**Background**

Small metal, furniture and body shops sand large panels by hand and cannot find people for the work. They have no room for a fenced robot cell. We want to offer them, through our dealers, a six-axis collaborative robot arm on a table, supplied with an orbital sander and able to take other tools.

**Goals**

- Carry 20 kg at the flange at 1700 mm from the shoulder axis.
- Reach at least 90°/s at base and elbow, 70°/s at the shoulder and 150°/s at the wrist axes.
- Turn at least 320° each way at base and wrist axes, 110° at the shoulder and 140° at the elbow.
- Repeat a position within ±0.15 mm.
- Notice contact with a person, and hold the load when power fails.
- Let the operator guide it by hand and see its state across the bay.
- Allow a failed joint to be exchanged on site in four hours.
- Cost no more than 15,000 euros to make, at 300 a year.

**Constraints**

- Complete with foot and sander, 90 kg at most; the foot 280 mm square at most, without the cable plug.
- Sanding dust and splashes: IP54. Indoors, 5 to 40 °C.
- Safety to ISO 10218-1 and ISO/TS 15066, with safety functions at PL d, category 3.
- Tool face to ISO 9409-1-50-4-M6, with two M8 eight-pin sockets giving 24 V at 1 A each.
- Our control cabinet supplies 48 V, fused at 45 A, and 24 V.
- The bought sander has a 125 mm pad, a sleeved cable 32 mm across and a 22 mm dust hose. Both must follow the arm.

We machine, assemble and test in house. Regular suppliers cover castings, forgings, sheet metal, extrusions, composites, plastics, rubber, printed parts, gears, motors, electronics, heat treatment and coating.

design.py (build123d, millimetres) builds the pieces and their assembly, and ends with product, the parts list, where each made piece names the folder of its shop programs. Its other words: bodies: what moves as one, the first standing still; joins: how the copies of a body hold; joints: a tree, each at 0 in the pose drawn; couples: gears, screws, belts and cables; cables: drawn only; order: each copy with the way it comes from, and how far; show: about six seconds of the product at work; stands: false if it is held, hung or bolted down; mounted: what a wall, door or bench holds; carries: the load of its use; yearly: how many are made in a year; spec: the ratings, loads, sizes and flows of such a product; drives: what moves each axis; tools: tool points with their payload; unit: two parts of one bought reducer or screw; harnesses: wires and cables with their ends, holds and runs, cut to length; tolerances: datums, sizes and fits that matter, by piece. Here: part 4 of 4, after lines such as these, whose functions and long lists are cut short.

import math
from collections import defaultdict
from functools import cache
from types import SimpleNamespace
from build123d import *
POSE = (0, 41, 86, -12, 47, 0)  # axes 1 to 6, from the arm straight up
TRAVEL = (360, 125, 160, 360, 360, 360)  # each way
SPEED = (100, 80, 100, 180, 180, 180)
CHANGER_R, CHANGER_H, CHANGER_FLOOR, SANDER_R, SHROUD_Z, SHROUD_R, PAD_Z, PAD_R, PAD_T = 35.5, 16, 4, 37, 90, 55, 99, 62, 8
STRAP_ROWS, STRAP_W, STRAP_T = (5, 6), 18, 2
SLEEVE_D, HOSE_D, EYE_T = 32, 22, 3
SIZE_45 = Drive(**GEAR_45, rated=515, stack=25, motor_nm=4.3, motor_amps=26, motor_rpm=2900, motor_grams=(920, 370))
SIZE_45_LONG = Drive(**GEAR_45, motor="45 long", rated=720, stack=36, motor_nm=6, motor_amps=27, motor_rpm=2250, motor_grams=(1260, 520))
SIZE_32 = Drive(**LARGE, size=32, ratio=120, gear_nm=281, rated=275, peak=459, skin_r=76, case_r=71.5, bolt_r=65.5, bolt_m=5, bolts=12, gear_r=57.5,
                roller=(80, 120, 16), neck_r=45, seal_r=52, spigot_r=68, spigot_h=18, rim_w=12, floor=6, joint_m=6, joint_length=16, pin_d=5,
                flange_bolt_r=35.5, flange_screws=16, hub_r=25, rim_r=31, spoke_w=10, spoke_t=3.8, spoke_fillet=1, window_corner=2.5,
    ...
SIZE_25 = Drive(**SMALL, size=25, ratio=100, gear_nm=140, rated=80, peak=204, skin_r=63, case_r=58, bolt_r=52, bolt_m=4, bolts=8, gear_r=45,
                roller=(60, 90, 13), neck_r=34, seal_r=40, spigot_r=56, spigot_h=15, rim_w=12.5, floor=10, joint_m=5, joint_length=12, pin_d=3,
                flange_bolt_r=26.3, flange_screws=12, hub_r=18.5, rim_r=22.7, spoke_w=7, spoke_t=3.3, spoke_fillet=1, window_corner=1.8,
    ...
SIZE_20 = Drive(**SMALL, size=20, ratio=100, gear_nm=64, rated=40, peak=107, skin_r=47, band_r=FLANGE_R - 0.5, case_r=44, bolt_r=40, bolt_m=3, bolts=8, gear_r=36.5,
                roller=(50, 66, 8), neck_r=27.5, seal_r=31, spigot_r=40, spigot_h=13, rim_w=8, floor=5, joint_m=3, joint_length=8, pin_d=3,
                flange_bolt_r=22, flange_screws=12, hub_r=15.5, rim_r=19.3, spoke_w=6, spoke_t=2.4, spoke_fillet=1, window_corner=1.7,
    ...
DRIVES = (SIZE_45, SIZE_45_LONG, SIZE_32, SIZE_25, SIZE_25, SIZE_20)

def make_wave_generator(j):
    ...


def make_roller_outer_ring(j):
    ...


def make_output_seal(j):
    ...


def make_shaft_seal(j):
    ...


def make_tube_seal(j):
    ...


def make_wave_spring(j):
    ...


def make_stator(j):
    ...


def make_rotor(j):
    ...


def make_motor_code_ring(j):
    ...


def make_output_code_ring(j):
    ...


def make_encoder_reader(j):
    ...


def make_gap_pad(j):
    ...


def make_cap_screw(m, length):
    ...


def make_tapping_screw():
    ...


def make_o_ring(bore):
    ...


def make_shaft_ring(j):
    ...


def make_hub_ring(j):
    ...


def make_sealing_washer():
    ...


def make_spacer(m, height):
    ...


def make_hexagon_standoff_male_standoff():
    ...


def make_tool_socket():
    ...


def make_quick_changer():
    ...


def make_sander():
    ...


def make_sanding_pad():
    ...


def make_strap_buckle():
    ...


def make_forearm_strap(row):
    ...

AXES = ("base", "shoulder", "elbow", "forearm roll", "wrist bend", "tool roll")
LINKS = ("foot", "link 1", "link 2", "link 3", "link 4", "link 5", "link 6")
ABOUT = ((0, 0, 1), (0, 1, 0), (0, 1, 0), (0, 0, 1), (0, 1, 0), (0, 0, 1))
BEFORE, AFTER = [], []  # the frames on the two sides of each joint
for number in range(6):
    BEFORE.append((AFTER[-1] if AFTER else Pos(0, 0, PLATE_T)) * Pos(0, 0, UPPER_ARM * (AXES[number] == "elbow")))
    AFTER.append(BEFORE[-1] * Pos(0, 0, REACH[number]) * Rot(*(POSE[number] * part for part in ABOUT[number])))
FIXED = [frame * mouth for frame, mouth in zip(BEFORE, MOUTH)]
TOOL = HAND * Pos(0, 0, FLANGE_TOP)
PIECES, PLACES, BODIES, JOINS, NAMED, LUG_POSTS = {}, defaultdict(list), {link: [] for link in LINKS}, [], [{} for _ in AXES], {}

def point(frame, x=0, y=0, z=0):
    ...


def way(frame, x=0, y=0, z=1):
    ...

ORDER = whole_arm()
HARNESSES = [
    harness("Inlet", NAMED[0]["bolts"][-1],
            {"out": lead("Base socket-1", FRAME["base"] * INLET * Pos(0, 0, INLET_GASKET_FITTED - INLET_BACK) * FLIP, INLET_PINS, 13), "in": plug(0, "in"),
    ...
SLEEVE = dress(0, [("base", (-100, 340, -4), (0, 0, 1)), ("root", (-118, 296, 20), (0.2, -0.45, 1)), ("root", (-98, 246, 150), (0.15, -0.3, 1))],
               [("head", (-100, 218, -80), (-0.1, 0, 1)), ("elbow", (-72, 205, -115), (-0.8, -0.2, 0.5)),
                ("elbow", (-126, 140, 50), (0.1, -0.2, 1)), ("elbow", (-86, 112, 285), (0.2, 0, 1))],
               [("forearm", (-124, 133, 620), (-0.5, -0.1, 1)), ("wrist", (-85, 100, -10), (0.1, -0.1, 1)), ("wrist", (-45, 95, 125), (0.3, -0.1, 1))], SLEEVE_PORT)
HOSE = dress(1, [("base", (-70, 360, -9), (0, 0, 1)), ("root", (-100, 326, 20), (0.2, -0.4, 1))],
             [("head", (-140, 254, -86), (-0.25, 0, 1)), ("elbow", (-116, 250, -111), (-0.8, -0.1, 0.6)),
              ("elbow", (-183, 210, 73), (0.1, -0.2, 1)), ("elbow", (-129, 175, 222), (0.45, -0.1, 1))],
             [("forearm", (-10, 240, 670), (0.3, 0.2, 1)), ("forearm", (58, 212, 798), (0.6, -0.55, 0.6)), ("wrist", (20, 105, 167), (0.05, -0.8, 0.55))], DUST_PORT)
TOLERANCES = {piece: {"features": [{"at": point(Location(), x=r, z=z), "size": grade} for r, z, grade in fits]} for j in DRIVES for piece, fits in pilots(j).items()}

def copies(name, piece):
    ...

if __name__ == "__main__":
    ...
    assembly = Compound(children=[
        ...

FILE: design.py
        *copies("Main bearing outer ring 45", make_roller_outer_ring(SIZE_45)),  # Main bearing outer ring 45
        *copies("O-ring 114", make_o_ring(114)),  # O-ring 114
        *copies("O-ring 141", make_o_ring(141)),  # O-ring 141
        *copies("O-ring 156", make_o_ring(156)),  # O-ring 156
        *copies("O-ring 17", make_o_ring(17)),  # O-ring 17
        *copies("O-ring 190", make_o_ring(190)),  # O-ring 190
        *copies("O-ring 24", make_o_ring(24)),  # O-ring 24
        *copies("O-ring 66", make_o_ring(66)),  # O-ring 66
        *copies("O-ring 86", make_o_ring(86)),  # O-ring 86
        *copies("O-ring 89", make_o_ring(89)),  # O-ring 89
        *copies("Output seal 20", make_output_seal(SIZE_20)),  # Output seal 20
        *copies("Output seal 25", make_output_seal(SIZE_25)),  # Output seal 25
        *copies("Output seal 32", make_output_seal(SIZE_32)),  # Output seal 32
        *copies("Output seal 45", make_output_seal(SIZE_45)),  # Output seal 45
        *copies("Quick changer", make_quick_changer()),  # Quick changer
        *copies("Rotor 20", make_rotor(SIZE_20)),  # Rotor 20
        *copies("Rotor 25", make_rotor(SIZE_25)),  # Rotor 25
        *copies("Rotor 32", make_rotor(SIZE_32)),  # Rotor 32
        *copies("Rotor 45", make_rotor(SIZE_45)),  # Rotor 45
        *copies("Rotor 45 long", make_rotor(SIZE_45_LONG)),  # Rotor 45 long
        *copies("Sander", make_sander()),  # Sander
        *copies("Sanding pad", make_sanding_pad()),  # Sanding pad
        *copies("Screw M12x30", make_cap_screw(12, 30)),  # Screw M12x30
        *copies("Screw M2.5x12", make_cap_screw(2.5, 12)),  # Screw M2.5x12
        *copies("Screw M2.5x6", make_cap_screw(2.5, 6)),  # Screw M2.5x6
        *copies("Screw M2.5x8", make_cap_screw(2.5, 8)),  # Screw M2.5x8
        *copies("Screw M3x10", make_cap_screw(3, 10)),  # Screw M3x10
        *copies("Screw M3x12", make_cap_screw(3, 12)),  # Screw M3x12
        *copies("Screw M3x16", make_cap_screw(3, 16)),  # Screw M3x16
        *copies("Screw M3x20", make_cap_screw(3, 20)),  # Screw M3x20
        *copies("Screw M3x25", make_cap_screw(3, 25)),  # Screw M3x25
        *copies("Screw M3x8", make_cap_screw(3, 8)),  # Screw M3x8
        *copies("Screw M4x12", make_cap_screw(4, 12)),  # Screw M4x12
        *copies("Screw M4x16", make_cap_screw(4, 16)),  # Screw M4x16
        *copies("Screw M4x25", make_cap_screw(4, 25)),  # Screw M4x25
        *copies("Screw M4x30", make_cap_screw(4, 30)),  # Screw M4x30
        *copies("Screw M4x8", make_cap_screw(4, 8)),  # Screw M4x8
        *copies("Screw M5x20", make_cap_screw(5, 20)),  # Screw M5x20
        *copies("Screw M5x30", make_cap_screw(5, 30)),  # Screw M5x30
        *copies("Screw M5x35", make_cap_screw(5, 35)),  # Screw M5x35
        *copies("Screw M6x12", make_cap_screw(6, 12)),  # Screw M6x12
        *copies("Screw M6x25", make_cap_screw(6, 25)),  # Screw M6x25
        *copies("Screw M6x35", make_cap_screw(6, 35)),  # Screw M6x35
        *copies("Screw M8x20", make_cap_screw(8, 20)),  # Screw M8x20
        *copies("Screw M8x45", make_cap_screw(8, 45)),  # Screw M8x45
        *copies("Sealing washer", make_sealing_washer()),  # Sealing washer
        *copies("Shaft ring 24", make_hub_ring(SIZE_25)),  # Shaft ring 24
        *copies("Shaft ring 25", make_shaft_ring(SIZE_25)),  # Shaft ring 25
        *copies("Shaft ring 34", make_hub_ring(SIZE_45)),  # Shaft ring 34
        *copies("Shaft ring 35", make_shaft_ring(SIZE_45)),  # Shaft ring 35
        *copies("Shaft seal 25", make_shaft_seal(SIZE_25)),  # Shaft seal 25
        *copies("Shaft seal 35", make_shaft_seal(SIZE_45)),  # Shaft seal 35
        *copies("Short hose strap", make_forearm_strap(STRAP_ROWS[1])),  # Short hose strap
        *copies("Small encoder reader", make_encoder_reader(SIZE_25)),  # Small encoder reader
        *copies("Small gap pad", make_gap_pad(SIZE_25)),  # Small gap pad
        *copies("Small motor code ring", make_motor_code_ring(SIZE_25)),  # Small motor code ring
        *copies("Small output code ring", make_output_code_ring(SIZE_25)),  # Small output code ring
        *copies("Spacer M3x3", make_spacer(3, 3)),  # Spacer M3x3
        *copies("Stator 20", make_stator(SIZE_20)),  # Stator 20
        *copies("Stator 25", make_stator(SIZE_25)),  # Stator 25
        *copies("Stator 32", make_stator(SIZE_32)),  # Stator 32
        *copies("Stator 45", make_stator(SIZE_45)),  # Stator 45
        *copies("Stator 45 long", make_stator(SIZE_45_LONG)),  # Stator 45 long
        *copies("Strap buckle", make_strap_buckle()),  # Strap buckle
        *copies("Tapping screw", make_tapping_screw()),  # Tapping screw
        *copies("Tie post", make_hexagon_standoff_male_standoff()),  # Tie post
        *copies("Tool socket", make_tool_socket()),  # Tool socket
        *copies("Tube seal 17", make_tube_seal(SIZE_25)),  # Tube seal 17
        *copies("Tube seal 24", make_tube_seal(SIZE_45)),  # Tube seal 24
        *copies("Wave generator 20", make_wave_generator(SIZE_20)),  # Wave generator 20
        *copies("Wave generator 25", make_wave_generator(SIZE_25)),  # Wave generator 25
        *copies("Wave generator 32", make_wave_generator(SIZE_32)),  # Wave generator 32
        *copies("Wave generator 45", make_wave_generator(SIZE_45)),  # Wave generator 45
        *copies("Wave spring 32", make_wave_spring(SIZE_25)),  # Wave spring 32
        *copies("Wave spring 47", make_wave_spring(SIZE_45)),  # Wave spring 47
    ])

SANDING = [(1, {"base": -20, "shoulder": 5, "elbow": 0, "forearm roll": -POSE[3], "wrist bend": 1, "tool roll": -20}), (1.2, {"base": 20, "tool roll": 20}),
           (0.4, {"shoulder": -1, "elbow": 12, "wrist bend": -6}), (1.2, {"base": -22, "tool roll": -22}),
           (0.4, {"shoulder": -6, "elbow": 24, "wrist bend": -12}), (1.2, {"base": 25, "tool roll": 25}),
           (0.8, {"base": 33, "shoulder": -3, "elbow": 26, "forearm roll": -30, "wrist bend": 0, "tool roll": 60}),
           (1, {"base": 10, "shoulder": -30, "elbow": -6, "forearm roll": 25, "wrist bend": -35, "tool roll": -40}), (1, {axis: 0 for axis in AXES})]

product = {
    "name": "Six-axis collaborative arm, 20 kg, 1700 mm, with orbital sander",
    "yearly": 300,
    "pieces": PIECES,
    "bodies": BODIES,
    "joins": JOINS,
    "tolerances": TOLERANCES,
    "joints": [
        *({"name": axis, "type": "hinge", "on": LINKS[k], "moves": LINKS[k + 1], "at": point(FIXED[k]), "axis": way(BEFORE[k], *ABOUT[k]),
           "range": [-TRAVEL[k] - POSE[k], TRAVEL[k] - POSE[k]]} for k, axis in enumerate(AXES)),
        *({"name": axis + " rotor", "type": "hinge", "on": LINKS[k], "moves": f"rotor {k + 1}", "at": point(FIXED[k]), "axis": way(BEFORE[k], *ABOUT[k])}
          for k, axis in enumerate(AXES)),
        {"name": "pad", "type": "hinge", "on": LINKS[6], "moves": "pad", "at": point(TOOL, z=PAD_Z), "axis": way(TOOL)}],  # it also orbits by 5
    "couples": [{"follows": axis + " rotor", "drive": axis, "ratio": -j.ratio, "between": [named["cam"], named["cup"]], "unit": True} for axis, j, named in zip(AXES, DRIVES, NAMED)],
    "drives": [
        *({"joint": axis, "by": [named["stator"], named["rotor"]], "rated": j.rated, "peak": j.peak, "speed": speed, "brake": True}
          for axis, j, named, speed in zip(AXES, DRIVES, NAMED, SPEED)),
        {"joint": "pad", "by": ["Sander-1", "Sanding pad-1"], "rated": 0.14, "peak": 0.4, "speed": 60000}],
    "tools": [{"on": "Tool flange-1", "at": point(TOOL), "payload_kg": 20}],
    # Three rails, their return and a second stop wire come from the control cabinet through the base socket, and go from board to board on "Inlet" and "Bus 1" to "Bus 6".
    #   +48V, fused at 45 A, feeds only the motor bridges. The brake chopper lies on the arm's side of its two contactors. Drive board 3 fuses the wrist's share at 15 A (J8).
    #   Up to the elbow it has seven contacts and the return eight: 6 A each at full duty and 6.8 A at the fuses' limit, on high-current Mini-Fit contacts and socket pins of 13 A.
    #   SAFE_A, 24 V fused at 4 A, is the only supply of the brake coils and, at 12 V, of the gate drivers. On each board it passes a 1 A fuse and a high-side switch,
    #   which is on only while SAFE_B (24 V fused at 0.5 A) is live and the board's monitor permits it.
    #   +24V, fused at 5 A, stays on: processors, encoders, gauges and lamp behind 0.5 A on each board, and the two flange sockets behind 1.5 A each.
    #   Each channel of the stop button opens one contactor and one SAFE wire. Either alone stills the bridges and drops all six brakes, whatever the firmware does.
    #   With the SAFE wires alone, from the cabinet's release key, a brake can be lifted while the bridges have no supply. The socket's leading pin earths the base at a screw of its own.
    # Each drive board and the tool board has two processors, controller and monitor, each with its own 3.3 V, crystal, bus transceiver and gauge bridge. They compare
    #   their readings over a serial link and send numbered, checked telegrams; the cabinet stops the arm when one is late or the two differ.
    # Motor k: bridge of drive board k, J3, "Motor k". Brake k: the monitor's high-side and the controller's low-side switch, J4, "Brake k".
    # Encoders of joint k: the motor's to the controller and the output's to the monitor, J5, "Encoders k".
    # Torque sensor k turns with the next link and sends over two RS-485 pairs: J6 of the next drive board, in "Bus k"; the sixth to J2 of the tool board, "Torque 6".
    # Light ring: J7 of drive board 2, "Lamp". Hand-guiding keys: J7 of drive board 6, "Buttons". Flange sockets: J3 and J4 of the tool board.
    "harnesses": HARNESSES,
    "cables": [{"d": SLEEVE_D, "finish": "black fabric", "through": SLEEVE}, {"d": HOSE_D, "finish": "#dcdcd6 plastic", "through": HOSE}],
    "order": ORDER,
    "show": [{"move": {**move, "pad": 1080 * (k + 1)}, "seconds": seconds} for k, (seconds, move) in enumerate(SANDING)],
    "carries": [{"on": ["Tool flange-1"], "newtons": 196}],
    "stands": False,
    "mounted": ["Mounting plate-1"],
    # 75 kg for the arm, with 2.4 for the plate and 1.6 for the sander and its holders
    "spec": {"grams": 79000, "volts": 48, "ip": 54, "mates": [["Tool flange-1", "PCD 50"]]},
}
